Subject: Scrap grapples for our 20 t rental excavators

Hello,

We rent excavators to scrap yards and repair them ourselves. We need a hydraulic orange-peel grapple for our 20 t machines, 120 a year. It should be a middle-priced product: our money goes into repairs, so worn or damaged parts must come off in the yard with hand tools and without cutting.

It must hold 600 L, which is up to 1,000 kg of loose scrap, and also lift single pieces of 3,000 kg. Most scrap is longer than 300 mm; smaller bits may fall through. Open, the points should span at least 1.9 m. Closed, the grapple must pass through a 1.7 m circle. We want at least 15 kN at each point when it is nearly closed, and closing in no more than 3 s. It has to turn without end, at 12 rpm or more.

It hangs from the stick on an 80 mm pin, with 360 mm between the faces that take the stick. It must hang freely and swing at least 15 degrees to each side before anything stops it. With everything that hangs below the stick, it may weigh 1,800 kg empty.

The excavator gives 300 bar and 130 L/min for opening and closing, with port reliefs at 345 bar, and 103 bar and 20 L/min for turning. Its valves stop all flow when the lever is released. Our hoses end in JIC nuts, 7/8-14 for the main pair and 9/16-18 for the turning pair. There is no electric supply at the stick.

The grapples work outdoors all year, in rain, mud and rust, and drivers do knock them against wagons. Between jobs they travel by lorry. They must stand upright by themselves, be easy to lash down, and be no taller than 2.25 m.

Regards,
Fleet workshop

# The design

**What the loads come to**

- Hanging load: 3,000 kg of scrap plus about 1,630 kg of grapple and link. With a factor of 2 for jerks, 4,630 × 9.81 × 2 = 91 kN.
- Point load: 15 kN wanted nearly closed. A wide-open tine that stalls gives 26 kN, which sizes tips and joints.
- Tilting: 26 kN square to one open tine gives 20 kN × 1.08 m + 16.5 kN × 1.08 m = 39 kNm on the slewing bearing.

**Five tines, with half-wide shells**

| Option | Result |
|---|---|
| Four tines | about 360 mm between shells of this width at their widest line: 300 mm pieces fall out |
| **Five tines** | 177 mm there, and less toward the tips |
| Six tines | one more tine and cylinder add 174 kg: 1.80 t, no slack under 1.8 t |
| Fully closed shells | hold fines that nobody asked for, and add weight |

Each shell is 558 mm wide and rolled to 295 mm inner radius. The space within the five shell planes is about 605 L. The pivots stand 290 mm from the middle for this: at 280 mm the planes, with 2.5 m² of upright area, would enclose 2.5 m² × 10 mm = 25 L less.

**One cylinder for each tine**

A central cylinder with links would move all tines together, and an odd-shaped piece would then rest on two of them. Five cylinders in parallel share one pressure, so each tine closes until it meets the load.

The barrel hangs in the body and the rod points down into the tine. The hoses therefore stay near the body. The rod's eye lies inside the tine's box; a lug behind the back would bring the closed circle to about 1.68 m and expose the eye.

- Push: 80 mm bore, 5,027 mm² × 30 MPa × 0.95 = 143 kN.
- Closed lever: 126 mm, so 18.1 kNm. Greased pins take about 1 kNm. 17 kNm / 1.02 m = 16.7 kN at the point.
- A 70 mm bore would give 143 × (70/80)² = 110 kN and about 13 kN at the point: too little.
- Stroke: 199 mm opens a tine by 65 degrees, to a 2.16 m tip circle.
- Closing: 5 × 5,027 mm² × 199 mm = 5.0 L, or 2.3 s at 130 L/min.
- Rod: 50 mm. Taken as a 50 mm bar over the full 738 mm, it buckles at about 1,170 kN, eight times the push.
- Barrel: 95 mm outside; 176 MPa hoop stress at 300 bar in the plain tube. At the edge of the 8 mm oil hole it is about 2.5 times that, 440 MPa, above the 355 MPa yield of S355. The barrel needs a thicker wall or stronger steel there, unless a fatigue sum and a pressure-cycle test clear it.

Bosses on the piston enter cap and gland over the last 16 mm and cushion both ends. The piston is the working stop. Pegs on the ears only catch a tine that is swung with its cylinder unpinned.

**Pins that live in dirt**

The 45 mm cylinder pins turn in sealed, hardened bushes: 143 kN over 45 × 72 mm is 44 MPa, or about 50 MPa beside groove and chamfers. The upper pin bends between ear and eye: 71.5 kN × 37 mm gives 300 MPa.

The 50 mm pivot pin sees up to 170 kN: 85 kN × 49 mm gives 340 MPa, or about 430 MPa when a load forces the tine open against the 345 bar reliefs and the cylinder's friction (340 × 345/300 / 0.95²). Both are 42CrMo4, quenched and tempered, with a yield near 650 MPa. Bronze washers take the tine's side thrust. The tine's pads are faced after welding to 1 mm of float.

**Turning without end**

A rotator with a slim central shaft would take the 39 kNm through that shaft. A ball slewing ring of 656 mm spreads it instead. The worst inner screw gets 4 × 39 kNm / (16 × 0.472 m) = 21 kN, plus 91/16 = 6 kN of hanging load, well below the preload of a 10.9 M16, about 110 kN.

A 250 cm³ orbital motor drives 70 internal teeth through a 13-tooth pinion:

- Speed: 20,000 / 250 / 5.38 × 0.95 = 14 rpm.
- Torque: 1.85 kNm at 103 bar, of which the swivel's seals may take an estimated 0.44 kNm.
- Braking: a crossover relief opens at 150 bar. That is 2.7 kNm when the motor drives; when it brakes, its losses help, and the torque can reach 2.7 / 0.84² = 3.8 kNm, or 18 kN on the teeth.

Hoses can't follow endless rotation, so a two-channel swivel stands in the middle of the ring. A loose fork keeps its shaft from turning and the sleeve hangs from the body, so the grapple's load bypasses the seals.

**Hanging from the stick, and standing on a lorry**

Two crossed pins let the grapple hang plumb. The cross link takes the 80 mm stick pin and swings on a 70 mm head pin. That pin bends with 45 kN × 67 mm: 90 MPa. Two 36 mm bars stop the link at 19 degrees each way.

With the link upright on it, the grapple would stand 2.33 m high. The link therefore comes off by one pin, which leaves 2.01 m. Closed, the tines rest in a steel ring with five lashing eyes.

The eyes hold only the stand. Each head ear therefore has two 28 mm holes for shackles, and four straps pull from them to the corners of the lorry's bed. Braking at 0.8 g takes 1,510 kg × 9.81 × 0.8 = 12 kN. With half of each strap's pull along the bed, two straps bear 12 / (2 × 0.5) = 12 kN each; a 50 mm strap is rated for 25 kN. Even square to the ear, 12 kN × 35 mm bends 100 mm of its width with only 28 MPa.

**Plate, because there are only 120**

Forging dies or casting patterns for metre-long tines would not pay at 600 a year. Laser-cut plate also lets the workshop weld in a new piece.

| Pieces | Material | Process and what it asks |
|---|---|---|
| Ring flanges | S355, 35 mm | plasma-cut; ring seats milled 5 mm deep after welding and stress relief |
| Ears, head box, tine sides, liners, backs, gussets, link plates | S355 | cut, bent or rolled, welded; bores finished after welding |
| Shells, tip seats, tips | wear steel 450 HB | laser-cut; shells rolled; shells and seats preheated for welding |
| Covers | S235, 5 mm | laser-cut; body covers bent |
| Bosses, collars, hubs, thrust pads | S355 | turned, welded |
| Pins, rods, pistons, swivel shaft | 42CrMo4 | turned; running faces of pins, rods and shaft ground |
| Bearing bushes, pinion | 16MnCr5 | turned, case-hardened, ground; pinion hobbed |
| Thrust washers | phosphor bronze | turned, pressed in |
| Barrels, caps, port blocks, stubs | S355 | turned or milled, welded |
| Side pipes | S235 | bent tube |
| Glands, swivel sleeve | ductile iron | turned |
| Stand | S235 | rolled strip |

Bought: slewing ring, motor, relief block, pinion bearing, seals, hose ends, nipples and screws.

**Hoses out of harm's way**

Four adapters on one head ear take the JIC nuts. DN16 hoses bend on 110 mm inside the head (100 mm allowed). Ten DN10 hoses hang in slack loops inside the body and pass under hoods to the cylinders. With the tines closed they bend on 80 mm or more (65 mm allowed); with the tines open this is to be tested.

**Putting it together and taking it apart**

1. Weld, machine and paint the weldments; build the cylinders.
2. Press bushes and washers into the body; lower in the swivel.
3. Fit pinion and ring to the head, and bolt the head to the body.
4. Fit fork, motor and head hoses through the lid and side windows.
5. Pin the cylinders, hang the tines, connect the hoses, close the covers.

In the yard, a tip comes off by three screws. A cylinder comes off by two cross-bolted pins and two hoses. The hose nuts at the swivel lie behind covers with two bolts each.

**Check against the brief**

| Target | Verdict |
|---|---|
| 600 L | met, about 605 L, filled up to the body's floor |
| 3,000 kg piece | pins and ring screws sized for it; welded tine and body to be tested |
| Scrap over 300 mm | met: 177 mm at the shells' widest line, and at most about 285 mm near the arms, where shells 29 mm narrower on each side would leave 285 + 2 × 29 × cos 36° = 332 mm |
| Open at least 1.9 m | met, 2.16 m |
| Closed within 1.7 m | met, 1.53 m |
| 15 kN at the point | met on greased pins, 16.7 kN, to be measured, as the pins' friction is estimated; missed on dry pins, 13 to 14 kN |
| Close in 3 s | met by flow, 2.3 s; cushioning to be tested |
| Endless, 12 rpm | met, 14 rpm |
| 15 degrees of swing | met about the head pin, 19 degrees; about the stick pin it depends on the stick's end, which has 185 mm down to the deck, and whose dimensions I still need from you |
| 1,800 kg | met, about 1,630 kg |
| 2.25 m standing, easy to lash | met, 2.01 m; four straps from shackles in the head's ears hold the grapple, at 12 kN each in hard braking, and the eyes hold the stand |
| Stick pin, 360 mm, JIC nuts | met |
| Yard repair with hand tools | met for tips, pins, hoses and cylinders; missed for shells, which are cut out and welded, and for bushes, which need a press; I therefore offer a screw puller and complete spare tines, held by two pins each; the puller is to be tried on the pivot bushes, where the hub's 56 mm waist bares (56 − 52) / 2 = 2 mm of rim to grip |
| Rain, mud, rust | paint, sealed pins and drain holes are drawn; how long they last is to be tested |
| Knocks against wagons | not shown; the force of a knock has to be worked out for tines, pivots and slewing ring |
| Middle price | not costed; material, welding hours and bought parts must be priced before release |

Weak spots that stay open:

- Greasing is part of the closing force, as the dry-pin figure shows, so the manual must call for it every shift. Whether your yards can keep to that I have yet to ask; if not, the bore must grow.
- With the stand, the pieces add up to 1,683 kg, 8% over my budget of 1,565 kg. Plate has to come out, or the price must bear it.
- There is no mechanical slew brake, and leakage in the motor lets a tilted grapple creep. You have to tell me whether you need one.
- Opening at 130 L/min sends 130 × 5,027 / 3,063 = 213 L/min back through one DN16 hose. That is about 18 m/s, so the opening flow must be limited at the excavator; the back pressure has to be worked out to set it.

**A burst hose drops the scrap**

The excavator's valves hold the load. No valve on the cylinders catches it if a hose bursts: that need is missed. Each closing port needs a load-holding valve with its own relief; its space and its drag on opening have to be worked out.

The model below doesn't have these valves, and they hold up its release.

design.py (build123d, millimetres) builds the pieces and their assembly, and ends with product, the parts list, where each made piece names the folder of its shop programs. Its other words: bodies: what moves as one, the first standing still; joins: how the copies of a body hold; joints: a tree, each at 0 in the pose drawn; stops: copies that meet at the end of a range; loops: pins that close a linkage; couples: gears, screws, belts and cables; cables: drawn only; order: each copy with the way it comes from, and how far; show: about six seconds of the product at work; part_of: the larger machine; carries: the load of its use; yearly: how many are made in a year; spec: the ratings, loads, sizes and flows of such a product; drives: what moves each axis; tools: tool points with their payload. Part 1 of 4:

FILE: design.py
"""Five-tine hydraulic orange-peel grapple of 600 L, closed in its transport stand, with its cross link beside it."""

from collections import namedtuple
from functools import cache
from math import acos, asin, atan2, cos, degrees, hypot, pi, radians, sin, sqrt, tan

from build123d import *


# ---------------------------------------------------------------- layout
TINES = 5
TINE_PITCH = 360 / TINES
FIRST_TINE = -90                    # it faces the front
HEAD_TURN = 227                     # direction of the head pin, toward its collar
PIVOT_R, PIVOT_Z = 290, 1045        # tine pivot; places on ears and tines count from it, outward and upward
UPPER_PIN = Vector(35, 195)
LOWER_PIN = Vector(397, -448)
HOIST = 700                         # the excavator lifts it so far out of its stand
LEAD = 1                            # lead-in chamfer
WELD_FIT = 0.35                     # play of a bright bar or tube, h11, in the hole that it is welded into
PIN_PLAY = 0.15
PRESS = 0.06
UNDERCUT_R, UNDERCUT_W = 0.75, 3    # run-out beside a ground shoulder
SEAL_PLAY = 0.2                     # of a seal or band along its groove
BACKUP_T = 1.4                      # back-up ring beside an O-ring
CENTRE_DEPTH = 5                    # 60 degree centre hole in a pin's end
CLEARANCE = {8: 9, 10: 11, 12: 13.5, 16: 17.5, 20: 22}
COARSE = {8: 1.25, 10: 1.5, 12: 1.75, 16: 2, 20: 2.5}
NIPPLE_M, NIPPLE_PITCH, NIPPLE_STUD, NIPPLE_TAP = 10, 1, 5.5, 9
SMALL_PORT, SMALL_PITCH, SMALL_STUD = 18, 1.5, 12        # ISO 9974 port M18 x 1.5
LARGE_PORT, LARGE_PITCH, LARGE_STUD = 22, 1.5, 14        # ISO 9974 port M22 x 1.5
SMALL_END, LARGE_END = 62, 72       # hose ends stand this far out of their ports
SMALL_HOSE, LARGE_HOSE = 20, 26
ELBOW_HEIGHTS, ELBOW_REACHES, ELBOW_R = (48, 84), (62, 80), 20               # on the swivel's shaft, one over the other
ELBOW_HEADING, LOOP_Y = 25, -174    # the main hoses leave the elbows this way and swing round the head to the far wall
DROP_HEIGHTS, DROP_REACH, DROP_R = (68, 42), 65, 14      # elbows on its sleeve, pointing down
RISER, CREST_R = Vector(-115, 200), 90                   # a cylinder's hoses rise behind the web and arch over it
SAG_Z, SAG_R = 58, 80               # their slack loops inside the body

# ---------------------------------------------------------------- slewing ring and drive
BODY_TOP = 1440
RING_OD, RING_H, OUTER_H, INNER_H = 656, 70, 55, 60
RACE_D, BALL_D = 552, 25
OUTER_BORE = RACE_D + 0.1
RING_SPIGOT, RING_RECESS = OUTER_BORE - 0.2, RACE_D + 0.2                    # they centre the rings on head and body
HEAD_BASE = BODY_TOP + RING_H
RING_BOLT = 16
OUTER_BOLTS, OUTER_CIRCLE = 24, 616
INNER_BOLTS, INNER_CIRCLE, INNER_SINK = 16, 472, 17
RING_NIPPLES, RING_NIPPLE_Z, RING_NIPPLE_SINK = (37.5, 217.5), 22, 9
FILLER_AT, FILLER_D = 262.5, 8      # the hole by which the balls' filler plug is drawn
MODULE, RING_TEETH, PINION_TEETH, SHIFT, BACKLASH = 6, 70, 13, 0.4, 0.3
PRESSURE_ANGLE = 20
MOTOR_ANGLE = 190                   # between two ring screws and under the lid
MOTOR_AT = Vector(MODULE * (RING_TEETH - PINION_TEETH) / 2, 0).rotate(Axis.Z, MOTOR_ANGLE)
PINION_OD = MODULE * (PINION_TEETH + 2 + 2 * SHIFT)
PINION_FACE, PINION_NECK, PINION_NECK_D, PINION_L = 48, 11, 60, 96
BEARING_ID, BEARING_OD, BEARING_W = 50, 80, 16           # cylindrical roller bearing NUP 1010
BEARING_AT, SHIM_T = 3, 2           # above the ring's seat
PINION_SEAT, BEARING_SEAT = BEARING_ID + 0.01, BEARING_OD - 0.02             # k5 and N7
PINION_Z = HEAD_BASE + BEARING_AT - SHIM_T - PINION_NECK - PINION_FACE
CLIP_AT = PINION_FACE + PINION_NECK + SHIM_T + BEARING_W
SHAFT_GROOVE_D, CLIP_T, CLIP_GROOVE_W = 47, 2, 2.15      # DIN 471 50
BORE_GROOVE_D, BORE_CLIP_T, BORE_GROOVE_W = 83.5, 2.5, 2.65                  # DIN 472 80
MOTOR_PILOT, MOTOR_PILOT_H, MOTOR_CIRCLE, MOTOR_SCREW = 82.55, 6.35, 106.4, 12                # SAE J744 A four-bolt flange
ADAPTER_D, ADAPTER_T, ADAPTER_BORE, ADAPTER_RECESS = 132, 20, 70, 8.5        # takes pilots up to 8 long
ADAPTER_PORT_Z, ADAPTER_WAY = 8, 4  # grease for the pinion's bearing
MOTOR_SHAFT, MOTOR_SHAFT_L, MOTOR_H, MOTOR_FLANGE_T = 32, 62, 168, 16
KEY_W, KEY_H, KEY_L, KEYWAY_TO = 10, 8, 45, 19.3         # DIN 6885 A 10 x 8
MOTOR_PAD, PAD_Z, PAD_SCREWS, PAD_PORTS = 50, 130, 52, 34
RELIEF_T = 40

# ---------------------------------------------------------------- swivel
SWIVEL_D, SWIVEL_PLAY, SWIVEL_HEAD_D, SWIVEL_HEAD_L = 90, 0.08, 104, 111
SWIVEL_FLATS, SWIVEL_FLATS_L, SWIVEL_PORTS, SWIVEL_WAY, SWIVEL_CROSS = 90, 24, 44, 18, 16
SWIVEL_TAP = LARGE_STUD + 4
SWIVEL_TURN = ELBOW_HEADING - 90
SLEEVE_D, SLEEVE_L, SLEEVE_SPIGOT_L, CARRIER_BORE = 160, 137, 12, 105
SLEEVE_SPIGOT = CARRIER_BORE - 0.5
PORT_ROWS = (-54, -96)              # below the body's top: closing, opening
SEAL_ROWS, DUST_ROW = (-33, -75, -117), -12
SEAL_GROOVE_D, SEAL_GROOVE_W, OIL_GROOVE_D, OIL_GROOVE_W = 100, 6, 80, 18
OIL_RAMP = (1, 3)                   # depth and length of the lead-in on each edge of an oil groove
SPOT_D, SPOT_DEPTH, PORT_DEPTH = 30, 2, 15
SLEEVE_CIRCLE, SLEEVE_SCREW, SLEEVE_TAP = 135, 12, 24
END_FLOAT = 0.3
SWIVEL_L = SLEEVE_SPIGOT_L + SLEEVE_L + END_FLOAT
END_PLATE_D, END_PLATE_T, END_SCREW, END_SCREWS, END_TAP = 112, 10, 10, 56, 19
CARRIER_D, CARRIER_T, CARRIER_CIRCLE, CARRIER_SCREW, SUNK_HEAD = 396, 10, 352, 10, 22.4
DRAIN_D, DRAIN_AT = 10, 110         # lets rain out of the head
FORK_T, FORK_W, FORK_PRONG, FORK_BACK, FORK_TAIL, FORK_PLAY = 15, 180, 30, 130, 70, 1
FORK_PIVOT, FORK_EYE, FORK_FLOAT = 100, 25, 1.5          # the fork swings loose on a bush, and follows the shaft's run-out
FORK_BUSH_D, FORK_RIM_D, FORK_RIM_T = 24, 36, 3
FORK_BUSH_L = FORK_T + FORK_FLOAT + FORK_RIM_T

# ---------------------------------------------------------------- head: x along its pin, z from the top of its flange
FLANGE_T, REGISTER_H = 30, 5        # both ring seats are milled this deep into the stress-relieved weldments
FLANGE_STOCK = FLANGE_T + REGISTER_H
HEAD_Z = HEAD_BASE + FLANGE_T
HEAD_FLANGE_D, WING_X, WING_Y, WING_CUT_X, WING_CUT_Y = 664, 328, 245, 40, 70
ACCESS_D, PLUG_L, SWIVEL_HOLE = 26, 12, 108
GREASE_HOLE_R, GREASE_HOLE_AT = 208, 45                  # over the ring gear
EAR_GAP, HEAD_EAR_T, HEAD_EAR_W, HEAD_EAR_SHOULDER, HEAD_EAR_R = 500, 30, 456, 298, 84
HEAD_PIN_D, HEAD_PIN_Z = 70, 387    # takes the cross link
HEAD_BOSS_D, HEAD_BOSS_L, HEAD_COLLAR_D, HEAD_COLLAR_L = 120, 30, 115, 46
BAR_D, BAR_Y, BAR_Z, BAR_SINK = 36, 125, 315, 3
SHACKLE_D, SHACKLE_Y, SHACKLE_Z = 28, 192, 272           # holes for lashing the grapple on a lorry
PORT_Y, PORT_Z = 145, (110, 166)
EAR_SPOT_D, EAR_SPOT = 33, 0.5      # sealing faces of the ports
NAME_W, NAME_H, NAME_T, NAME_Z = 188, 135, 8, 182
BOX_W, BOX_H, BOX_T, BOX_R = 400, 250, 10, 25
COVER_L, COVER_H, COVER_T, COVER_Z, LID_L, LID_W = 456, 196, 5, 112, 480, 340
COVER_SCREW, COVER_SCREWS, LID_SCREWS = 10, (424, 156), (424, 312)
WEDGE_BORE, WEDGE_D, WEDGE_T = 10.7, 16.6, 2.5           # DIN 25201 wedge-lock washer pair M10, under each bolt of a cover
SIDE_WINDOW, TOP_WINDOW, WINDOW_R = (380, 130), (456, 260), 25
PIN_PROUD = 6                       # a pin's end stands out of its collar
BIG_CROSS_BOLT = 16

# ---------------------------------------------------------------- body
BODY_FLANGE_D, BODY_HOLE = 580, 320
FLOOR_T, FLOOR_Y, FLOOR_R, FLOOR_ARM, FLOOR_DRAIN = 15, -108, 238, 76, 40
EAR_IN, EAR_T = 48, 20
EAR_OUT = EAR_IN + EAR_T
EAR_TOP = BODY_TOP - FLANGE_T - PIVOT_Z
EAR_ROOT = EAR_OUT / tan(radians(TINE_PITCH / 2)) - PIVOT_R      # where neighbouring ears meet
EAR_BACK, EAR_KNEE, EAR_WAIST = -80, 120, 2
EAR_HORN, EAR_BROW, EAR_CHIN = Vector(10, 387), Vector(85, 302), Vector(85, 172)
EAR_SCOOP, EAR_LOBE, EAR_FOOT = Vector(6, 125), Vector(84, 0), Vector(-38, FLOOR_Y)
WALL_R, WALL_T, WALL_KNEE, WALL_LEAN = 238, 8, 120, 36
HATCH_W, HATCH_FOOT, HATCH_TOP, HATCH_R = 158, 126, 360, 15                  # the covers between the ears
TAB_AT, TAB_W, TAB_BEND_R = Vector(-22, 240), 28, 6
WEB_T, WEB_H = 10, 350
HOOD_L, HOOD_T, HOOD_ARCH, HOOD_SINK = 96, 10, 20, 3
HUB_D, HUB_L, HUB_BORE = 90, 170, 60
HUB_WAIST, BUSH_L, DUST_SEAL_W = 56, 45, 6               # the waist bares the bushes' rims for a puller
THRUST_D, THRUST_BORE, THRUST_T, THRUST_SINK = 80, 62, 5.5, 3                # pressed into the hub's ends
HUB_SEAT = THRUST_SINK + DUST_SEAL_W + BUSH_L
PEG_D, PEG_L, PEG_HEIGHT, PEG_SPARE = 36, 49, 100, 3     # spare: degrees beyond the cylinder's own stop
RIB_T, RIB_H = 8, 34
CYL_PIN_D, COLLAR_D, COLLAR_L, CROSS_BOLT = 45, 76, 32, 10
UPPER_TURN, LOWER_TURN = -78, -60   # of the cross bolts
BOSS_D, BOSS_GAP = 70, 84

# ---------------------------------------------------------------- tine
Course = namedtuple("Course", "start heading runs")      # runs: a straight length, or (radius, degrees) curling inward
PIVOT_D, NOSE_R = 50, 68
SIDE_T, LINER_T, SIDE_OUT = 15, 10, 118
SIDE_IN = SIDE_OUT - SIDE_T
LINER_IN = SIDE_IN - LINER_T
SIDE_SPOT_D, SIDE_SPOT = 70, 1      # seats of the pivot pin's head and washer, faced to their width after welding
PIVOT_SEAT = SIDE_OUT - SIDE_SPOT
THRUST_PAD_D, THRUST_PAD_LEAD, TINE_FLOAT = 100, 1.5, 1  # the pads are faced to this float after welding
THRUST_PAD_T = LINER_IN - (HUB_L + TINE_FLOAT) / 2 - THRUST_T + THRUST_SINK
BOSS_BEVEL = 5                      # for the weld round a boss's end, flush with the side
BOSS_RIB_T, BOSS_RIB_IN, BOSS_RIB_H = 12, 50, 130
NOTCH, NOTCH_R = Vector(265, -117), 30
SHELL_T, SHELL_R, SHELL_ARM, SHELL_ARC, SHELL_TAIL = 12, 295, 267, 107, 188
SHELL = Course(Vector(-19, -107), -43, (SHELL_ARM, (SHELL_R, SHELL_ARC), SHELL_TAIL))       # its inner face
SHELL_PLAN = ((0, 126, 0), (270, 175, 600), (665, 305, 330))                 # along it, half width, corner radius
SHELL_END = 130                     # half width at the tip
SPINE = Course(Vector(338, -100), -69, (302, (300, 73), 127, (600, 18), 214))               # outer edge of the sides
BACK_T, BACK_SINK = 10, 4
SLOT_W, SLOT_FROM, SLOT_TO = 26, 335, 425                # along the back: reaches the rod eye's nipple
BACK_DRAIN_D, BACK_DRAIN_END = 30, 55                    # lets rain and dirt out of the tine, this far from the back's lower end
STRIP_T, BROW_L, HEEL_FROM, HEEL_ARC = 10, 96, 38, 20
TAPER, TAPER_AT, TAPER_R = 10, -52, 45                   # the sides bend inward below the gussets
ROOT_GAP = 0.6                      # in the flat; the bend brings a side's edge down on the tip seat
WINDOW_TOP, WINDOW_CORNER, WINDOW_FOOT, WINDOW_ARC, WINDOW_FILLET = Vector(160, -158), Vector(342, -197), -383, 370, 9
LINER_FOOT = -545
GUSSET_AT, GUSSET_SPAN, GUSSET_OUT, GUSSET_UP, GUSSET_T, GUSSET_R = -21, 19, 107, 115, 6, 12
SEAT_T, SEAT_LAP, SEAT_L, SEAT_INSET = 20, 50, 185, 4
TIP_T, TIP_L, TIP_BACK, TIP_NOSE = 25, 250, 122, 8
TIP_BEVEL, TIP_LAND = 20, 8
TIP_BOLTS, TIP_SCREW, TIP_SINK_D = ((50, 50), (50, -50), (130, 0)), 16, 30
TIP_SINK, TIP_SCREW_L = 9, 35       # DIN 7984 low heads lie flush and clamp a whole diameter of plate
PIVOT_HEAD_D, PIVOT_HEAD_T, PIVOT_FLAT = 64, 12, 27
PIVOT_THREAD, PIVOT_PITCH, PIVOT_THREAD_L, PIVOT_WASHER = 36, 4, 44, (37, 66, 5)              # low enough for the next pin's head to pass
GREASE_DEPTH, GREASE_AT, GREASE_CROSS = 106, 90, 5
STOP_R, STOP_T, STOP_PLAY = 52, 12, 0.3
CYL_HEAD_D, CYL_HEAD_T = 52, 11

# ---------------------------------------------------------------- cylinder: z from the upper pin, x away from the body
CYL_L = (LOWER_PIN - UPPER_PIN).length
CYL_ANGLE = degrees(atan2(LOWER_PIN.Y - UPPER_PIN.Y, LOWER_PIN.X - UPPER_PIN.X))
STROKE, BORE, BARREL_D, ROD_D = 199, 80, 95, 50
SHUT_SPAN, OPEN_SPAN = (degrees(acos((UPPER_PIN.length ** 2 + LOWER_PIN.length ** 2 - length ** 2) / (2 * UPPER_PIN.length * LOWER_PIN.length)))
                        for length in (CYL_L, CYL_L - STROKE))               # between the two pins, seen from the pivot
OPENING = SHUT_SPAN - OPEN_SPAN     # 65 degrees
EYE_R, EYE_T, EYE_BORE, EYE_SEAL_W = 42, 80, 55, 4
EYE_BUSH_L = EYE_T - 2 * EYE_SEAL_W                      # 44 MPa at the rated push
BUSH_GROOVE, BUSH_WAY = (0.75, 6), 4                     # grease grooves, depth and width, and the hole between them
EYE_NIPPLE = 135                    # degrees from the foot, where the ring is least stressed
EYE_FOOT, EYE_ROOT = 55, 8          # the barrel's eye stands on a chisel edge, and the vee on each side is filled with weld
ROD_EYE_FOOT, ROD_EYE_W = 44, 56
ROD_ROOT_D, ROD_PILOT_D, ROD_PILOT_L = 18, 14, 6         # the rod ends in a 45 degree cone, welded out to its full diameter
CAP_L, CAP_EDGE = 80, 3             # it reaches past the port block, so that the closing oil passes no hole in the barrel
CAP_SPIGOT, CAP_SEAT, HONE_RUN_OUT, CAP_WAY_D = 8, BORE + 0.5, 4, 20
CAP_FIT = CAP_SEAT - 0.1
VEE_ANGLE, VEE_ROOT_D, VEE_GAP = 30, CAP_SEAT + 2, 2     # cap to barrel: a butt weld through the whole wall, backed by the spigot
VEE_L = (BARREL_D - VEE_ROOT_D) / 2 * tan(radians(VEE_ANGLE))
TUBE_AT = EYE_FOOT + CAP_L
CUSHION_D, CUSHION_L, CUSHION_PLAY, CUSHION_TAPER = 56, 16, 0.1, (0.5, 5)
CAP_CUSHION, GLAND_CUSHION = 18, 24                      # depths of their bores
PISTON_BODY, PISTON_PLAY = 44, 0.5
PISTON_L = PISTON_BODY + 2 * CUSHION_L
PISTON_AT = TUBE_AT + CAP_SPIGOT + STROKE - CUSHION_L
PISTON_SEAL, GUIDE_W, GUIDE_T, GUIDE_OFFSET = (66, 8), 10, 1.5, 13
PISTON_BOLT, PISTON_WELL, SPIGOT_D, PISTON_SEAT, ROD_TAP = 20, (44, 14), 42, 20, 36
SPIGOT_L = PISTON_SEAT + 0.5        # the spigot's end bears in the piston, and the shoulder stays clear
SPIGOT_GROOVE = (38, 3.4 + 2 * BACKUP_T)
ROD_AT = PISTON_AT + PISTON_L - PISTON_SEAT + SPIGOT_L
ROD_L = CYL_L - ROD_EYE_FOOT - ROD_AT
GLAND_AT = PISTON_AT + CUSHION_L + PISTON_BODY
GLAND_IN, GLAND_FLANGE, GLAND_M, GLAND_PITCH, GLAND_BORE = 75, 10, 85, 2, 50.5
GLAND_FIT, GLAND_LEAD, SPIGOT_FIT, ROD_PLAY = BORE - 0.08, 1.5, SPIGOT_D - 0.05, 0.04
GLAND_O = (74.4, 29, 4.8 + BACKUP_T)                     # groove: diameter, start, width
GLAND_DUCT, GLAND_WAY_D = (68, 14, 11), 6                # oil groove likewise, and its four holes to the cushion's bore
ROD_GUIDE, ROD_SEAL, WIPER = (53, 29, 20), (60, 56, 9), (58, 77, 6)          # grooves likewise
WIPER_LIP = 55
GLAND_THREAD_AT, GLAND_RELIEF, SPANNER_CIRCLE, SPANNER_D, SPANNER_DEPTH = 52, (82, 5), 78, 8, 6
TUBE_L = GLAND_AT + GLAND_IN - TUBE_AT
MOUTH_D, MOUTH_L = GLAND_M - GLAND_PITCH, 37             # the thread's core; the honed bore ends this far from the mouth
RELIEF_D, RELIEF_L, RELIEF_R, RELIEF_SLOPE = 85.4, 4, 8, 20                  # the thread runs out in a blended hollow
BLOCK_AT, BLOCK_L, BLOCK_W, BLOCK_TOP, BLOCK_FOOT = 92, 32, 72, 88, 36
BLOCK_PORT_X, BLOCK_PORT_Y = 68, 21
BLOCK_TAP, BLOCK_DRILL, OIL_AT, OIL_D = 13.5, 23, 110, 8
PIPE_D, PIPE_WALL, PIPE_R, PIPE_Y, PIPE_AT = 12, 2, 22, 66, 112
PIPE_HOLE, PIPE_SOCKET, PIPE_WAY_D = PIPE_D + 0.2, 4, 8
STUB_D, STUB_L, STUB_SEAT = 24, 34, 45.5                 # it is coped to the barrel
STUB_AT = GLAND_AT + GLAND_DUCT[1] + GLAND_DUCT[2] / 2

# ---------------------------------------------------------------- cross link: x along its pin, y along the head pin's bore
LINK_PIN_D, LINK_PIN_Z = 80, 290    # stick pin of a 20 t excavator
CHEEK_T, CHEEK_OUT, CHEEK_W, CHEEK_SHOULDER, CHEEK_R = 30, 222, 356, 85, 110
CHEEK_IN = CHEEK_OUT - CHEEK_T
PAD_D, PAD_T, LINK_COLLAR_D, LINK_COLLAR_L = 165, 12, 125, 46
DECK_T, DECK_TOP, DECK_W = 15, 105, 336
LINK_WEB_T, LINK_WEB_Y, LINK_WEB_EDGE, LINK_WEB_HUG = 20, 163, 12, 42
LINK_TUBE_D, LINK_TUBE_BORE = 120, 85
LINK_TUBE_WAIST, LINK_BUSH_L = 80, 70
LINK_TUBE_L = EAR_GAP - 2 * HEAD_BOSS_L - 4
LINK_AT, LINK_TURN = Vector(-1540, -40, LINK_TUBE_D / 2), 172
LINK_TILT = degrees(asin(LINK_TUBE_D / 2 / CHEEK_OUT))

# ---------------------------------------------------------------- stand
STAND_R, STAND_T, STAND_H = 510, 10, 209.66
LASH_D, LASH_SPREAD, LASH_LEG, LASH_R, LASH_Z = 10, 6, 70, 15, 125           # spread: degrees each way


# ================================================================ shapes that several pieces share
def polar(length, angle):
    return Vector(length * cos(radians(angle)), length * sin(radians(angle)))


def tangent_point(point, centre, radius, side):
    """Where a line from the point touches the circle; side 1 lies counter-clockwise of the point."""
    reach = point - centre
    return centre + polar(radius, degrees(atan2(reach.Y, reach.X) + side * acos(radius / reach.length)))


def outline(*corners):
    """A flat outline through (point, corner radius) pairs or plain points."""
    corners = [(Vector(c[0]), c[1]) if isinstance(c, tuple) and not isinstance(c[0], (int, float)) else (Vector(c), 0) for c in corners]
    with BuildSketch() as flat:
        with BuildLine():
            Polyline(*[point for point, _ in corners], close=True)
        make_face()
        for point, radius in corners:
            if radius:
                fillet(flat.vertices().sort_by_distance(point)[0], radius)
    return flat.sketch


def both_sides(*corners):
    """The same, from its half above the x axis: (x, half width, corner radius)."""
    return outline(*[((x, -y), r) for x, y, r in corners], *[((x, y), r) for x, y, r in reversed(corners)])


def band(inner, outer, start, end):
    """Half section of a ring about z, for revolving."""
    with BuildSketch(Plane.XZ) as section:
        with Locations((inner / 2, start)):
            Rectangle((outer - inner) / 2, end - start, align=Align.MIN)
    return section.sketch


def undercut(diameter, start, width=UNDERCUT_W, radius=UNDERCUT_R):
    with BuildSketch(Plane.XZ) as section:
        with Locations((diameter / 2 - radius, start)):
            Rectangle(2 * radius, width, align=Align.MIN)
        fillet(section.vertices().group_by(Axis.X)[0], radius)
    return section.sketch


def rims(part, diameter, *heights):
    """The round edges of that diameter about z."""
    return [e for e in part.edges().filter_by(GeomType.CIRCLE)
            if abs(2 * e.radius - diameter) < 0.005 and any((e.arc_center - Vector(0, 0, z)).length < 0.005 for z in heights)]


def drilling(diameter, depth, point=140):
    """A drilled hole that runs from the origin down z and ends in the drill's point."""
    with BuildPart() as hole:
        with BuildSketch(Plane.XZ):
            Polygon((0, 0), (0, -depth - diameter / 2 / tan(radians(point / 2))), (diameter / 2, -depth), (diameter / 2, 0), align=None)
        revolve()
    return hole.part


def tapping(size, depth, pitch=None, drilled=None):
    """A blind thread in its core hole, likewise."""
    pitch = pitch or COARSE[size]
    with BuildPart() as hole:
        add(drilling(size - pitch, drilled or depth + 3 * pitch))
        Cylinder(size / 2, depth, align=DOWN)
    return hole.part


def centre_hole(z):
    """In the end of a pin that looks up z."""
    with BuildPart() as hole:
        with Locations((0, 0, z)):
            Cone(0, CENTRE_DEPTH * tan(radians(30)), CENTRE_DEPTH, align=DOWN)
    return hole.part


def turned(*profile):
    """Half section about z through (diameter, z) pairs, closed on the axis."""
    with BuildSketch(Plane.XZ) as section:
        add(outline((0, profile[0][1]), *[(d / 2, z) for d, z in profile], (0, profile[-1][1])))
    return section.sketch


def facing(origin, normal):
    """The place of a feature or part whose z axis points along the normal."""
    return Plane(origin, z_dir=normal).location


UP = (Align.CENTER, Align.CENTER, Align.MIN)
DOWN = (Align.CENTER, Align.CENTER, Align.MAX)


def sleeve(outer, bore, length, lead=LEAD):
    with BuildPart() as piece:
        Cylinder(outer / 2, length, align=UP)
        if bore:
            Hole(bore / 2)
        if lead:
            chamfer(piece.edges().filter_by(GeomType.CIRCLE), lead)
    return piece.part


def plate(flat, thickness):
    with BuildPart() as piece:
        extrude(flat, thickness, dir=(0, 0, 1))
    return piece.part


def k_factor(radius, thickness):
    return 0.38 if radius <= thickness else 0.43 if radius <= 3 * thickness else 0.5


def allowance(angle, radius, thickness):
    """Length of flat that a bend on the brake takes."""
    return radians(angle) * (radius + k_factor(radius, thickness) * thickness)


def folded(flat, thickness, at, way, angle, radius):
    """The plate with all that lies beyond the bend line, toward way, folded up."""
    zone = allowance(angle, radius, thickness)
    start, end = at - way * zone / 2, at + way * zone / 2
    roll = Axis(start + Vector(0, 0, thickness + radius), way.cross(Vector(0, 0, 1)))
    blank = plate(flat, thickness)
    with BuildPart() as piece:
        add(blank.split(Plane(start, z_dir=way), Keep.BOTTOM))
        cut_face = blank.split(Plane(at, z_dir=way), Keep.BOTTOM).faces().sort_by(Axis(at, way))[-1]
        revolve(cut_face.translate(start - at), roll, angle)
        add(blank.split(Plane(end, z_dir=way), Keep.TOP).translate(start - end).rotate(roll, angle))
    return piece.part


def run_lengths(course, out=0):
    return [radians(run[1]) * (run[0] + out) if isinstance(run, tuple) else run for run in course.runs]


def along(course, distance, out=0):
    """Point and heading at a distance along the line that runs so far outside the course; it goes on straight past its ends."""
    point, heading = course.start + polar(out, course.heading + 90), course.heading
    for run, length in zip(course.runs, run_lengths(course, out)):
        step = min(max(distance, 0), length)
        if isinstance(run, tuple):
            radius, turn = run[0] + out, degrees(step / (run[0] + out))
            point += polar(radius, heading - 90) + polar(radius, heading + 90 - turn)
            heading -= turn
        else:
            point += polar(step, heading)
        distance -= step
    return point + polar(distance, heading), heading


def track(course, out, runs=None):
    """The edges of that line, or of its first runs."""
    edges, done = [], 0
    for run, length in list(zip(course.runs, run_lengths(course, out)))[:runs]:
        start, middle, end = (along(course, done + length * share, out)[0] for share in (0, 0.5, 1))
        edges.append(Edge.make_three_point_arc(start, middle, end) if isinstance(run, tuple) else Edge.make_line(start, end))
        done += length
    return edges


def rolled(course, out, thickness, half_width, trim=(), ruled=False):
    """A plate rolled along the course. trim: (distance along its middle, half width) where its edges are cut back."""
    inner, outer = track(course, out), track(course, out + thickness)
    with BuildPart() as piece:
        with BuildSketch():
            with BuildLine():
                add(inner + outer)
                Line(inner[0] @ 0, outer[0] @ 0)
                Line(inner[-1] @ 1, outer[-1] @ 1)
            make_face()
        extrude(amount=half_width, both=True)
        for side in (1, -1) if trim else ():
            stations = []
            for distance, width in trim:
                point, heading = along(course, distance, out + thickness / 2)
                across = polar(thickness, heading + 90)
                stations.append(Face(Wire.make_polygon([point + across * a + Vector(0, 0, side * w) for a, w in ((-1, width), (1, width), (1, half_width + 10), (-1, half_width + 10))])))
            loft(stations, ruled=ruled, mode=Mode.SUBTRACT)
    return piece.part


def cross_hole(diameter, height, reach):
    """A hole along x through a collar or pin."""
    with BuildPart() as hole:
        with Locations((0, 0, height)):
            Cylinder(diameter / 2, 2 * reach, rotation=(0, 90, 0))
    return hole.part


def collar(outer, bore, length, bolt):
    with BuildPart() as piece:
        add(sleeve(outer, bore, length))
        add(cross_hole(CLEARANCE[bolt], length / 2, outer), mode=Mode.SUBTRACT)
    return piece.part


Pin = namedtuple("Pin", "d grip collar head_d head_t bolt")
HEAD_PIN = Pin(HEAD_PIN_D, EAR_GAP + 2 * HEAD_EAR_T, HEAD_COLLAR_L, 86, 20, BIG_CROSS_BOLT)
LINK_PIN = Pin(LINK_PIN_D, 2 * CHEEK_OUT, LINK_COLLAR_L, 100, 14, BIG_CROSS_BOLT)
UPPER = Pin(CYL_PIN_D, 2 * EAR_OUT, COLLAR_L, CYL_HEAD_D, CYL_HEAD_T, CROSS_BOLT)
LOWER = Pin(CYL_PIN_D, 2 * SIDE_OUT, COLLAR_L, CYL_HEAD_D, CYL_HEAD_T, CROSS_BOLT)
PIN_LEAD = 3


def pin_length(pin):
    return pin.grip + pin.collar + PIN_PROUD


def headed_pin(pin):
    """Its head bears at z = 0; a cross bolt holds it in its collar."""
    length = pin_length(pin)
    with BuildPart() as piece:
        Cylinder((pin.d - PIN_PLAY) / 2, length, align=UP)
        Cylinder(pin.head_d / 2, pin.head_t, align=DOWN)
        chamfer(rims(piece, pin.d - PIN_PLAY, length), PIN_LEAD)
        chamfer(rims(piece, pin.head_d, -pin.head_t), 2 * LEAD)
        revolve(undercut(pin.d - PIN_PLAY, 0), mode=Mode.SUBTRACT)
        add(cross_hole(CLEARANCE[pin.bolt], pin.grip + pin.collar / 2, pin.d), mode=Mode.SUBTRACT)
        add(centre_hole(length), mode=Mode.SUBTRACT)
    return piece.part


def gear_outline(teeth, inner, outer, thicken):
    """Involute teeth between two radii, one of them on the x axis; thicken is added on the pitch circle."""
    pressure, pitch = radians(PRESSURE_ANGLE), MODULE * teeth / 2
    base = pitch * cos(pressure)
    half = (pi * MODULE / 2 + 2 * SHIFT * MODULE * tan(pressure) + thicken) / (2 * pitch) + tan(pressure) - pressure
    first = max(base, inner)
    radii = [first + (outer - first) * (k / 6) ** 1.5 for k in range(7)]
    flank = [(r, degrees(half - tan(acos(base / r)) + acos(base / r))) for r in radii]
    step = 360 / teeth
    with BuildSketch() as gear:
        with BuildLine():
            for tooth in range(teeth):
                at = tooth * step
                for side in (1, -1):
                    points = [polar(r, at + side * a) for r, a in flank]
                    Spline(*points) if inner < base else ThreePointArc(points[0], points[4], points[-1])
                    if inner < base:
                        Line(polar(inner, at + side * flank[0][1]), points[0])
                ThreePointArc(polar(outer, at - flank[-1][1]), polar(outer, at), polar(outer, at + flank[-1][1]))
                ThreePointArc(polar(inner, at + flank[0][1]), polar(inner, at + step / 2), polar(inner, at + step - flank[0][1]))
        make_face()
    return gear.sketch


# ================================================================ head
OUTER_HOLES = [polar(OUTER_CIRCLE / 2, 360 * k / OUTER_BOLTS) for k in range(OUTER_BOLTS)]
INNER_HOLES = [polar(INNER_CIRCLE / 2, 360 * k / INNER_BOLTS) for k in range(INNER_BOLTS)]
MOTOR_HOLES = [polar(MOTOR_CIRCLE / 2, 45 + 90 * k) for k in range(4)]
FORK_HOLE = polar(FORK_PIVOT, SWIVEL_TURN)
GREASE_HOLE = polar(GREASE_HOLE_R, GREASE_HOLE_AT)
EAR_PORTS = [(y, z) for y in (-PORT_Y, PORT_Y) for z in PORT_Z]


def head_flange_flat():
    with BuildSketch() as flat:
        add(both_sides((-WING_X, WING_Y - WING_CUT_Y, 0), (WING_CUT_X - WING_X, WING_Y, 20), (WING_X - WING_CUT_X, WING_Y, 20), (WING_X, WING_Y - WING_CUT_Y, 0)))
        Circle(HEAD_FLANGE_D / 2)
        with Locations((WING_X, 0), (-WING_X - 20, 0)):
            Rectangle(20, 2 * WING_Y, align=(Align.MIN, Align.CENTER), mode=Mode.SUBTRACT)
        Circle(SWIVEL_HOLE / 2, mode=Mode.SUBTRACT)
    return flat.sketch


def make_head_flange():
    """The outer ring lies against z = 0, round the spigot."""
    with BuildPart() as piece:
        extrude(head_flange_flat(), FLANGE_T, dir=(0, 0, 1))
        revolve(band(SWIVEL_HOLE, RING_SPIGOT, -REGISTER_H, 0))
        with Locations(OUTER_HOLES):
            Hole(RING_BOLT / 2)
        with Locations(INNER_HOLES):  # they reach the inner ring's screws
            Hole(ACCESS_D / 2)
        with Locations(*[MOTOR_AT + hole for hole in MOTOR_HOLES], FORK_HOLE):
            Hole(MOTOR_SCREW / 2)
        with Locations(GREASE_HOLE):
            Hole(NIPPLE_M / 2)
        with Locations(MOTOR_AT + Vector(0, 0, FLANGE_T)):  # one bore centres both the pinion's bearing and the motor
            CounterSinkHole(BEARING_SEAT / 2, BEARING_SEAT / 2 + LEAD, counter_sink_angle=90)
        with Locations(MOTOR_AT + Vector(0, 0, BEARING_AT)):
            Cylinder(BORE_GROOVE_D / 2, BORE_GROOVE_W, align=DOWN, mode=Mode.SUBTRACT)
        chamfer(rims(piece, RING_SPIGOT, -REGISTER_H), LEAD)
    return piece.part


def peaked(width, shoulder, pin_z, radius):
    """An upright plate that narrows from its shoulders to a round top about the pin."""
    centre, corner = Vector(0, pin_z), Vector(width / 2, shoulder)
    touch = tangent_point(corner, centre, radius, 1)
    with BuildSketch() as flat:
        with BuildLine():
            FilletPolyline((width / 2, 0), corner, touch, radius=30)
            TangentArc(touch, (0, pin_z + radius), tangent=touch - corner)
            mirror(about=Plane.YZ)
            Line((-width / 2, 0), (width / 2, 0))
        make_face()
    return flat.sketch


def head_ear_flat():
    with BuildSketch() as flat:
        add(peaked(HEAD_EAR_W, HEAD_EAR_SHOULDER, HEAD_PIN_Z, HEAD_EAR_R))
    return flat.sketch


def head_ear(tapped):
    with BuildPart() as piece:
        extrude(head_ear_flat(), HEAD_EAR_T, dir=(0, 0, 1))
        with Locations((0, HEAD_PIN_Z)):
            Hole(HEAD_PIN_D / 2)
        with Locations((-BAR_Y, BAR_Z), (BAR_Y, BAR_Z)):
            Hole((BAR_D + WELD_FIT) / 2)
        with Locations((-SHACKLE_Y, SHACKLE_Z), (SHACKLE_Y, SHACKLE_Z)):
            Hole(SHACKLE_D / 2)
        for place, size in tapped:
            with Locations(place):
                Hole(size / 2)
    return piece.part


def make_collar_ear():
    return head_ear([(place, NIPPLE_M) for place in EAR_PORTS[2:]])


def make_port_ear():
    with BuildPart() as piece:
        add(head_ear([(place, LARGE_PORT if place[0] < 0 else SMALL_PORT) for place in EAR_PORTS]))
        with Locations([(y, z, face) for y, z in EAR_PORTS for face in (0, HEAD_EAR_T)]):
            Cylinder(EAR_SPOT_D / 2, 2 * EAR_SPOT, mode=Mode.SUBTRACT)
    return piece.part


def make_head_box():
    with BuildPart() as piece:
        with BuildSketch(Plane.YZ):
            add(outline((-BOX_W / 2, 0), (BOX_W / 2, 0), ((BOX_W / 2, BOX_H), BOX_R + BOX_T), ((-BOX_W / 2, BOX_H), BOX_R + BOX_T)))
            half, top = BOX_W / 2 - BOX_T, BOX_H - BOX_T
            add(outline((-half, 0), (half, 0), ((half, top), BOX_R), ((-half, top), BOX_R)), mode=Mode.SUBTRACT)
        extrude(amount=EAR_GAP / 2, both=True)
        with BuildSketch(Plane.XZ):
            with Locations((0, COVER_Z)):
                RectangleRounded(*SIDE_WINDOW, WINDOW_R)
                with GridLocations(*COVER_SCREWS, 2, 2):
                    Circle(COVER_SCREW / 2)
        extrude(amount=BOX_W, both=True, mode=Mode.SUBTRACT)
        with BuildSketch(Plane.XY.offset(BOX_H)):
            RectangleRounded(*TOP_WINDOW, WINDOW_R)
            with GridLocations(*LID_SCREWS, 2, 2):
                Circle(COVER_SCREW / 2)
        extrude(amount=-BOX_T, mode=Mode.SUBTRACT)
    return piece.part


def cover(length, width, screws):
    with BuildPart() as piece:
        with BuildSketch():
            RectangleRounded(length, width, 12)
            with GridLocations(*screws, 2, 2):
                Circle(CLEARANCE[COVER_SCREW] / 2, mode=Mode.SUBTRACT)
        extrude(amount=COVER_T)
    return piece.part


@cache
def make_side_cover():
    return cover(COVER_L, COVER_H, COVER_SCREWS)


def make_lid():
    return cover(LID_L, LID_W, LID_SCREWS)


def make_name_plate():
    with BuildPart() as piece:
        with BuildSketch():
            RectangleRounded(NAME_W, NAME_H, 4)
        extrude(amount=NAME_T)
    return piece.part


BAR_L = EAR_GAP + 2 * (HEAD_EAR_T - BAR_SINK)


@cache
def make_stop_bar():
    with BuildPart() as piece:
        Cylinder(BAR_D / 2, BAR_L)
    return piece.part


@cache
def make_head_boss():
    return sleeve(HEAD_BOSS_D, HEAD_PIN_D, HEAD_BOSS_L)


def make_head_collar():
    return collar(HEAD_COLLAR_D, HEAD_PIN_D, HEAD_COLLAR_L, BIG_CROSS_BOLT)


def make_head_pin():
    return headed_pin(HEAD_PIN)


# ================================================================ slew drive
def make_pinion():
    with BuildPart() as piece:
        root = PINION_OD / 2 - 2.25 * MODULE
        extrude(gear_outline(PINION_TEETH, root, PINION_OD / 2, -BACKLASH), PINION_FACE, dir=(0, 0, 1))
        corners = [e for e in piece.edges().filter_by(Axis.Z) if abs(hypot(e.center().X, e.center().Y) - root) < 0.01]
        fillet(corners, 0.35 * MODULE)
        Cylinder(PINION_NECK_D / 2, PINION_FACE + PINION_NECK, align=UP)
        Cylinder(PINION_SEAT / 2, PINION_L, align=UP)
        revolve(undercut(PINION_SEAT, PINION_FACE + PINION_NECK, SHIM_T), mode=Mode.SUBTRACT)
        revolve(band(SHAFT_GROOVE_D, PINION_NECK_D, CLIP_AT, CLIP_AT + CLIP_GROOVE_W), mode=Mode.SUBTRACT)
        Hole(MOTOR_SHAFT / 2)
        chamfer(rims(piece, MOTOR_SHAFT, PINION_L) + rims(piece, PINION_SEAT, PINION_L), LEAD / 2)
        Box(KEYWAY_TO, KEY_W, PINION_L, align=(Align.MIN, Align.CENTER, Align.MIN), mode=Mode.SUBTRACT)
    return piece.part


ADAPTER_FIT = BEARING_SEAT - 0.05
ADAPTER_SPIGOT = FLANGE_T - BEARING_AT - BEARING_W - 0.3
ADAPTER_PORT = facing((0, ADAPTER_D / 2, ADAPTER_PORT_Z), (0, 1, 0))


def make_motor_adapter():
    """Its spigot enters the bearing's seat and keeps the bearing down; grease comes in above the bearing and leaves through it."""
    with BuildPart() as piece:
        revolve(band(ADAPTER_BORE, ADAPTER_D, 0, ADAPTER_T))
        revolve(band(ADAPTER_BORE, ADAPTER_FIT, -ADAPTER_SPIGOT, 0))
        revolve(band(0, MOTOR_PILOT, ADAPTER_T - ADAPTER_RECESS, ADAPTER_T), mode=Mode.SUBTRACT)
        chamfer(rims(piece, MOTOR_PILOT, ADAPTER_T) + rims(piece, ADAPTER_D, ADAPTER_T) + rims(piece, ADAPTER_FIT, -ADAPTER_SPIGOT), LEAD)
        with Locations(MOTOR_HOLES):
            Hole(CLEARANCE[MOTOR_SCREW] / 2)
        with Locations(ADAPTER_PORT):
            add(tapping(NIPPLE_M, NIPPLE_TAP, NIPPLE_PITCH), mode=Mode.SUBTRACT)
            Cylinder(ADAPTER_WAY / 2, ADAPTER_D / 2, align=DOWN, mode=Mode.SUBTRACT)
    return piece.part


def make_outer_ring():
    """Slewing ring, from the body's top."""
    with BuildPart() as piece:
        revolve(band(OUTER_BORE, RING_OD, RING_H - OUTER_H, RING_H))
        chamfer(rims(piece, RING_OD, RING_H - OUTER_H, RING_H), LEAD)
        with Locations((0, 0, (RING_H - OUTER_H + INNER_H) / 2)):
            Torus(RACE_D / 2, BALL_D / 2 + 0.05, mode=Mode.SUBTRACT)
        with Locations(OUTER_HOLES):
            Hole(CLEARANCE[RING_BOLT] / 2)
        with Locations(facing(polar(RING_OD / 2, FILLER_AT) + Vector(0, 0, (RING_H - OUTER_H + INNER_H) / 2), polar(1, FILLER_AT))):
            add(drilling(FILLER_D, 2 * FILLER_D), mode=Mode.SUBTRACT)
        for place in ring_nipples():
            with Locations(place):
                Cylinder(11, 20, align=UP, mode=Mode.SUBTRACT)
                add(tapping(NIPPLE_M, NIPPLE_TAP, NIPPLE_PITCH), mode=Mode.SUBTRACT)
    return piece.part


def ring_nipples():
    return [facing(polar(RING_OD / 2 - RING_NIPPLE_SINK, a) + Vector(0, 0, RING_H - OUTER_H + RING_NIPPLE_Z), polar(1, a)) for a in RING_NIPPLES]


def make_inner_ring():
    pitch = MODULE * RING_TEETH / 2
    with BuildPart() as piece:
        with BuildSketch():
            Circle(RACE_D / 2)
            add(gear_outline(RING_TEETH, pitch - (1 - SHIFT) * MODULE, pitch + (1.25 + SHIFT) * MODULE, BACKLASH), rotation=MOTOR_ANGLE, mode=Mode.SUBTRACT)
        extrude(amount=INNER_H)
        with Locations((0, 0, (RING_H - OUTER_H + INNER_H) / 2)):
            Torus(RACE_D / 2, BALL_D / 2)
        with Locations([hole + Vector(0, 0, INNER_H) for hole in INNER_HOLES]):
            CounterBoreHole(CLEARANCE[RING_BOLT] / 2, ACCESS_D / 2, INNER_SINK)
    return piece.part


def motor_pad():
    return Plane((MOTOR_PAD, 0, PAD_Z), x_dir=(0, 0, 1), z_dir=(1, 0, 0))


def make_motor_case():
    with BuildPart() as piece:
        with BuildSketch():
            RectangleRounded(102, 102, 14)
            with Locations(MOTOR_HOLES):
                Circle(CLEARANCE[MOTOR_SCREW] / 2, mode=Mode.SUBTRACT)
        extrude(amount=MOTOR_FLANGE_T)
        Cylinder((MOTOR_PILOT - 0.05) / 2, MOTOR_PILOT_H, align=DOWN)
        Cylinder(41, 70, align=UP)
        revolve(band(0, 86, 70, MOTOR_H))
        with Locations(motor_pad()):
            Box(70, 54, 24, align=DOWN)
            with GridLocations(PAD_SCREWS, 0, 2, 1):
                add(tapping(8, 14), mode=Mode.SUBTRACT)
            with GridLocations(0, PAD_PORTS, 1, 2):
                add(drilling(10, 18), mode=Mode.SUBTRACT)
        revolve(band(0, 35.05, -MOTOR_PILOT_H, 60), mode=Mode.SUBTRACT)
        revolve(band(0, 46, 40, 60), mode=Mode.SUBTRACT)
    return piece.part


KEY_Z = -MOTOR_SHAFT_L + 5 + KEY_L / 2


def make_key():
    with BuildPart() as piece:
        with BuildSketch(Plane.YZ.offset(MOTOR_SHAFT / 2 - 5)):
            SlotOverall(KEY_L, KEY_W, rotation=90)
        extrude(amount=KEY_H)
    return piece.part


def make_motor_shaft():
    with BuildPart() as piece:
        Cylinder((MOTOR_SHAFT - 0.03) / 2, MOTOR_SHAFT_L, align=DOWN)
        chamfer(rims(piece, MOTOR_SHAFT - 0.03, -MOTOR_SHAFT_L), LEAD)
        revolve(band(0, 35, -2, 59.9))
        revolve(band(0, 45, 40, 59.9))  # thrust collar
        with Locations((0, 0, KEY_Z)):
            add(make_key(), mode=Mode.SUBTRACT)
    return piece.part


def make_relief_block():
    with BuildPart() as piece:
        Box(70, 70, RELIEF_T, align=UP)
        with Locations((0, 0, RELIEF_T)):
            with GridLocations(PAD_SCREWS, 0, 2, 1):
                Hole(CLEARANCE[8] / 2)
            with GridLocations(0, PAD_PORTS, 1, 2):
                CounterBoreHole(5, SMALL_PORT / 2, PORT_DEPTH)
        for side in (1, -1):  # the two cartridges
            with BuildSketch(Plane((side * 35, side * 18, RELIEF_T / 2), z_dir=(side, 0, 0))):
                RegularPolygon(11, 6, major_radius=False)
            extrude(amount=14)
    return piece.part


def make_bearing_outer():
    with BuildPart() as piece:
        revolve(band(62.1, BEARING_OD, 0, BEARING_W))
        chamfer(rims(piece, BEARING_OD, 0, BEARING_W), LEAD)
    return piece.part


def make_bearing_inner():
    with BuildPart() as piece:
        revolve(band(BEARING_ID, 62, 0, BEARING_W))
        chamfer(rims(piece, BEARING_ID, 0, BEARING_W), LEAD)
    return piece.part


@cache
def make_circlip(inner, outer, thickness):
    with BuildPart() as piece:
        revolve(band(inner, outer, 0, thickness), revolution_arc=340)
    return piece.part


# ================================================================ swivel; z from the body's top
SWIVEL_TOP = SLEEVE_SPIGOT_L + SWIVEL_HEAD_L
SWIVEL_FOOT = SLEEVE_SPIGOT_L - SWIVEL_L
SWIVEL_WAYS = [(side * SWIVEL_PORTS / 2, row) for side, row in zip((1, -1), PORT_ROWS)]
SLEEVE_HOLES = [polar(SLEEVE_CIRCLE / 2, TINE_PITCH * k) for k in range(TINES)]
PORT_ANGLES = [TINE_PITCH * (k + 0.5) for k in range(TINES)]                 # each pair of ports looks at a cover of the body
CARRIER_HOLES = [polar(CARRIER_CIRCLE / 2, TINE_PITCH * (k + 0.5)) for k in range(TINES)]


def way_depth(row):
    return SWIVEL_TOP - row + SWIVEL_CROSS / 2 + 1


def make_swivel_shaft():
    journal, (deep, long) = SWIVEL_D - SWIVEL_PLAY, OIL_RAMP
    with BuildPart() as piece:
        revolve(band(0, journal, SWIVEL_FOOT, SLEEVE_SPIGOT_L))
        revolve(band(0, SWIVEL_HEAD_D, SLEEVE_SPIGOT_L, SWIVEL_TOP))
        chamfer(rims(piece, journal, SWIVEL_FOOT), PIN_LEAD)
        chamfer(rims(piece, SWIVEL_HEAD_D, SWIVEL_TOP), LEAD)
        revolve(undercut(journal, SLEEVE_SPIGOT_L - UNDERCUT_W), mode=Mode.SUBTRACT)
        for y, row in SWIVEL_WAYS:
            with BuildSketch(Plane.XZ):
                with Locations((0, row)):
                    add(both_sides((OIL_GROOVE_D / 2, OIL_GROOVE_W / 2, 0), (journal / 2 - deep, OIL_GROOVE_W / 2, 0), (journal / 2 + deep, OIL_GROOVE_W / 2 + 2 * long, 0)))
            revolve(mode=Mode.SUBTRACT)
            with Locations((0, y, SWIVEL_TOP)):
                add(drilling(SWIVEL_WAY, way_depth(row), 118), mode=Mode.SUBTRACT)
                add(tapping(LARGE_PORT, SWIVEL_TAP, LARGE_PITCH), mode=Mode.SUBTRACT)
            with Locations(facing((0, y, row), (0, y, 0))):
                Cylinder(SWIVEL_CROSS / 2, SWIVEL_D, align=UP, mode=Mode.SUBTRACT)
        with Locations([(0, side * (SWIVEL_FLATS / 2 + 10), SWIVEL_TOP) for side in (1, -1)]):
            Box(SWIVEL_HEAD_D, 20, SWIVEL_FLATS_L, align=DOWN, mode=Mode.SUBTRACT)
        with Locations([facing((side * END_SCREWS / 2, 0, SWIVEL_FOOT), (0, 0, -1)) for side in (1, -1)]):
            add(tapping(END_SCREW, END_TAP), mode=Mode.SUBTRACT)
    return piece.part


def sleeve_ports():
    return [facing(polar(SLEEVE_D / 2 - SPOT_DEPTH, angle) + Vector(0, 0, row), polar(1, angle)) for angle in PORT_ANGLES for row in PORT_ROWS]

def make_swivel_sleeve():
    with BuildPart() as piece:
        revolve(band(SWIVEL_D, SLEEVE_D, -SLEEVE_L, 0))
        revolve(band(SWIVEL_D, SLEEVE_SPIGOT, 0, SLEEVE_SPIGOT_L))
        chamfer(rims(piece, SWIVEL_D, SLEEVE_SPIGOT_L, -SLEEVE_L) + rims(piece, SLEEVE_SPIGOT, SLEEVE_SPIGOT_L) + rims(piece, SLEEVE_D, -SLEEVE_L), LEAD)
        for row in (*SEAL_ROWS, DUST_ROW):
            revolve(band(SWIVEL_D, SEAL_GROOVE_D, row - SEAL_GROOVE_W / 2, row + SEAL_GROOVE_W / 2), mode=Mode.SUBTRACT)
        with Locations(SLEEVE_HOLES):
            add(tapping(SLEEVE_SCREW, SLEEVE_TAP), mode=Mode.SUBTRACT)
        with Locations(sleeve_ports()):
            Cylinder(SPOT_D / 2, 5, align=UP, mode=Mode.SUBTRACT)
            Cylinder(SMALL_PORT / 2, PORT_DEPTH, align=DOWN, mode=Mode.SUBTRACT)
            Cylinder((SMALL_PORT - SMALL_PITCH) / 2, SLEEVE_D / 4, align=DOWN, mode=Mode.SUBTRACT)
    return piece.part


def make_swivel_carrier():
    with BuildPart() as piece:
        Cylinder(CARRIER_D / 2, CARRIER_T, align=UP)
        Hole(CARRIER_BORE / 2)
        with Locations((DRAIN_AT, 0)):
            Hole(DRAIN_D / 2)
        with Locations(SLEEVE_HOLES):
            Hole(CLEARANCE[SLEEVE_SCREW] / 2)
        with Locations([hole + Vector(0, 0, CARRIER_T) for hole in CARRIER_HOLES]):
            CounterSinkHole(CLEARANCE[CARRIER_SCREW] / 2, SUNK_HEAD / 2, counter_sink_angle=90)
    return piece.part


def make_end_plate():
    with BuildPart() as piece:
        Cylinder(END_PLATE_D / 2, END_PLATE_T, align=UP)
        with GridLocations(END_SCREWS, 0, 2, 1):
            Hole(CLEARANCE[END_SCREW] / 2)
    return piece.part


def make_fork():
    """Both prongs bear on the shaft's flats, and hold it against the drag of the seals."""
    gap, throat = (SWIVEL_FLATS + FORK_PLAY) / 2, SWIVEL_HEAD_D / 2 + 4
    with BuildPart() as piece:
        with BuildSketch():
            add(both_sides((throat, gap, 15), (-FORK_PRONG, gap, 3), (-FORK_PRONG, FORK_W / 2, 8), (FORK_PIVOT - FORK_EYE, FORK_W / 2, 30), (FORK_BACK, FORK_TAIL / 2, 30)))
            with Locations((FORK_PIVOT, 0)):
                Circle(FORK_EYE / 2, mode=Mode.SUBTRACT)
        extrude(amount=FORK_T)
    return piece.part


def make_fork_bush():
    """Its screw draws it tight on the head flange; its rim keeps the fork down."""
    with BuildPart() as piece:
        revolve(band(CLEARANCE[MOTOR_SCREW], FORK_BUSH_D, 0, FORK_BUSH_L))
        revolve(band(CLEARANCE[MOTOR_SCREW], FORK_RIM_D, FORK_BUSH_L - FORK_RIM_T, FORK_BUSH_L))
        chamfer(rims(piece, FORK_BUSH_D, 0) + rims(piece, FORK_RIM_D, FORK_BUSH_L), LEAD / 2)
    return piece.part


# ================================================================ body
BODY_HOLES = [hole.rotate(Axis.Z, HEAD_TURN - FIRST_TINE) for hole in INNER_HOLES]
NOSE_TOP = tangent_point(NOTCH, Vector(), NOSE_R, 1)
PEG_AT = polar(PEG_HEIGHT, degrees(atan2(NOSE_TOP.Y, NOSE_TOP.X) - acos((NOSE_R + PEG_D / 2) / PEG_HEIGHT)) + OPENING + PEG_SPARE)


def make_body_flange():
    with BuildPart() as piece:
        Cylinder(BODY_FLANGE_D / 2, FLANGE_STOCK, align=UP)
        Hole(BODY_HOLE / 2)
        revolve(band(0, RING_RECESS, FLANGE_T, FLANGE_STOCK), mode=Mode.SUBTRACT)
        chamfer(rims(piece, RING_RECESS, FLANGE_STOCK), LEAD)
        with Locations(BODY_HOLES):
            Hole(RING_BOLT / 2)
        with Locations(CARRIER_HOLES):
            Hole(CARRIER_SCREW / 2)
    return piece.part


def make_floor():
    with BuildPart() as piece:
        with BuildSketch():
            add(outline(*[Vector(FLOOR_R, side * FLOOR_ARM).rotate(Axis.Z, TINE_PITCH * k) for k in range(TINES) for side in (-1, 1)]))
            Circle(FLOOR_DRAIN / 2, mode=Mode.SUBTRACT)
        extrude(amount=FLOOR_T)
    return piece.part


@cache
def make_body_ear():
    rim = sqrt((BODY_FLANGE_D / 2) ** 2 - EAR_IN ** 2) - PIVOT_R + 0.3
    with BuildPart() as piece:
        with BuildSketch():
            add(outline((EAR_ROOT, FLOOR_Y), EAR_FOOT, (EAR_LOBE, 62), (EAR_SCOOP, 42), (EAR_CHIN, 40), (EAR_BROW, 35), EAR_HORN,
                        (rim, EAR_HORN.Y), (rim, EAR_TOP), (EAR_BACK, EAR_TOP), ((EAR_BACK, EAR_KNEE), 30), ((EAR_ROOT, EAR_WAIST), 30)))
            Circle((HUB_D + WELD_FIT) / 2, mode=Mode.SUBTRACT)
        extrude(amount=EAR_T)
        with Locations(UPPER_PIN):
            Hole(CYL_PIN_D / 2)
        with Locations(TAB_AT):
            Hole(COVER_SCREW / 2)
    return piece.part


def between_ears(radius):
    """Half the width of the gap between two ear pairs, at a distance from the slewing axis."""
    return (radius - EAR_OUT / sin(radians(TINE_PITCH / 2))) * tan(radians(TINE_PITCH / 2))


@cache
def make_wall():
    """x runs down its slope; its inner edges lie against two ears."""
    lean, point = radians(WALL_LEAN), 4
    half = between_ears(WALL_R - WALL_T * cos(lean))
    return plate(both_sides((0, half, 0), ((half - point) / tan(radians(TINE_PITCH / 2)) / sin(lean), point, 0)), WALL_T)


HATCH_IN = WALL_R - COVER_T
TAB_ANGLE = 90 - TINE_PITCH / 2
TAB_ZONE = allowance(TAB_ANGLE, TAB_BEND_R, COVER_T)
TAB_CORNER = Vector(between_ears(HATCH_IN), 0)           # where the cover's inner face meets an ear
TAB_REACH = PIVOT_R + TAB_AT.X - Vector(HATCH_IN, TAB_CORNER.X).dot(polar(1, TINE_PITCH / 2))      # from there to the bolt
TAB_SETBACK = (TAB_BEND_R + COVER_T) * tan(radians(TAB_ANGLE / 2))
TAB_BEND = TAB_CORNER.X - TAB_SETBACK + TAB_ZONE / 2
TAB_HOLES = [facing((side * (TAB_CORNER.X + TAB_REACH * cos(radians(TAB_ANGLE))), 0, TAB_REACH * sin(radians(TAB_ANGLE))),
                    (-side * sin(radians(TAB_ANGLE)), 0, cos(radians(TAB_ANGLE)))) * Pos(0, 0, COVER_T) for side in (1, -1)]


def body_cover_flat():
    """y runs up from the two bolts."""
    with BuildSketch() as flat:
        with Locations((0, HATCH_FOOT - TAB_AT.Y)):
            RectangleRounded(HATCH_W, HATCH_TOP - HATCH_FOOT, HATCH_R, align=(Align.CENTER, Align.MIN))
        SlotCenterToCenter(2 * (TAB_BEND + TAB_ZONE / 2 + TAB_REACH - TAB_SETBACK), TAB_W)
    return flat.sketch


@cache
def make_body_cover():
    """It comes off for the swivel's hose nuts; its two tabs are bolted to the ears."""
    with BuildPart() as piece:
        add(folded(body_cover_flat(), COVER_T, Vector(TAB_BEND, 0), Vector(1, 0), TAB_ANGLE, TAB_BEND_R))
        split(bisect_by=Plane.YZ)
        mirror(about=Plane.YZ)
        with Locations(TAB_HOLES):
            Hole(CLEARANCE[COVER_SCREW] / 2, COVER_T)
    return piece.part


@cache
def make_web():
    with BuildPart() as piece:
        Box(2 * EAR_IN, WEB_H, WEB_T, align=(Align.CENTER, Align.MIN, Align.MIN))
    return piece.part


@cache
def make_hood():
    with BuildPart() as piece:
        with BuildSketch():
            with BuildLine():
                Polyline((HOOD_L, EAR_IN), (0, EAR_IN), (0, -EAR_IN), (HOOD_L, -EAR_IN))
                ThreePointArc((HOOD_L, -EAR_IN), (HOOD_L - HOOD_ARCH, 0), (HOOD_L, EAR_IN))
            make_face()
        extrude(amount=HOOD_T)
    return piece.part


def bush_housing(outer, waist, bore, length, seat):
    """A tube with a seat for a bush in each end."""
    with BuildPart() as piece:
        add(sleeve(outer, waist, length, 0))
        for start in (0, length - seat):
            revolve(band(0, bore, start, start + seat), mode=Mode.SUBTRACT)
        chamfer(rims(piece, outer, 0, length) + rims(piece, bore, 0, length), LEAD)
    return piece.part
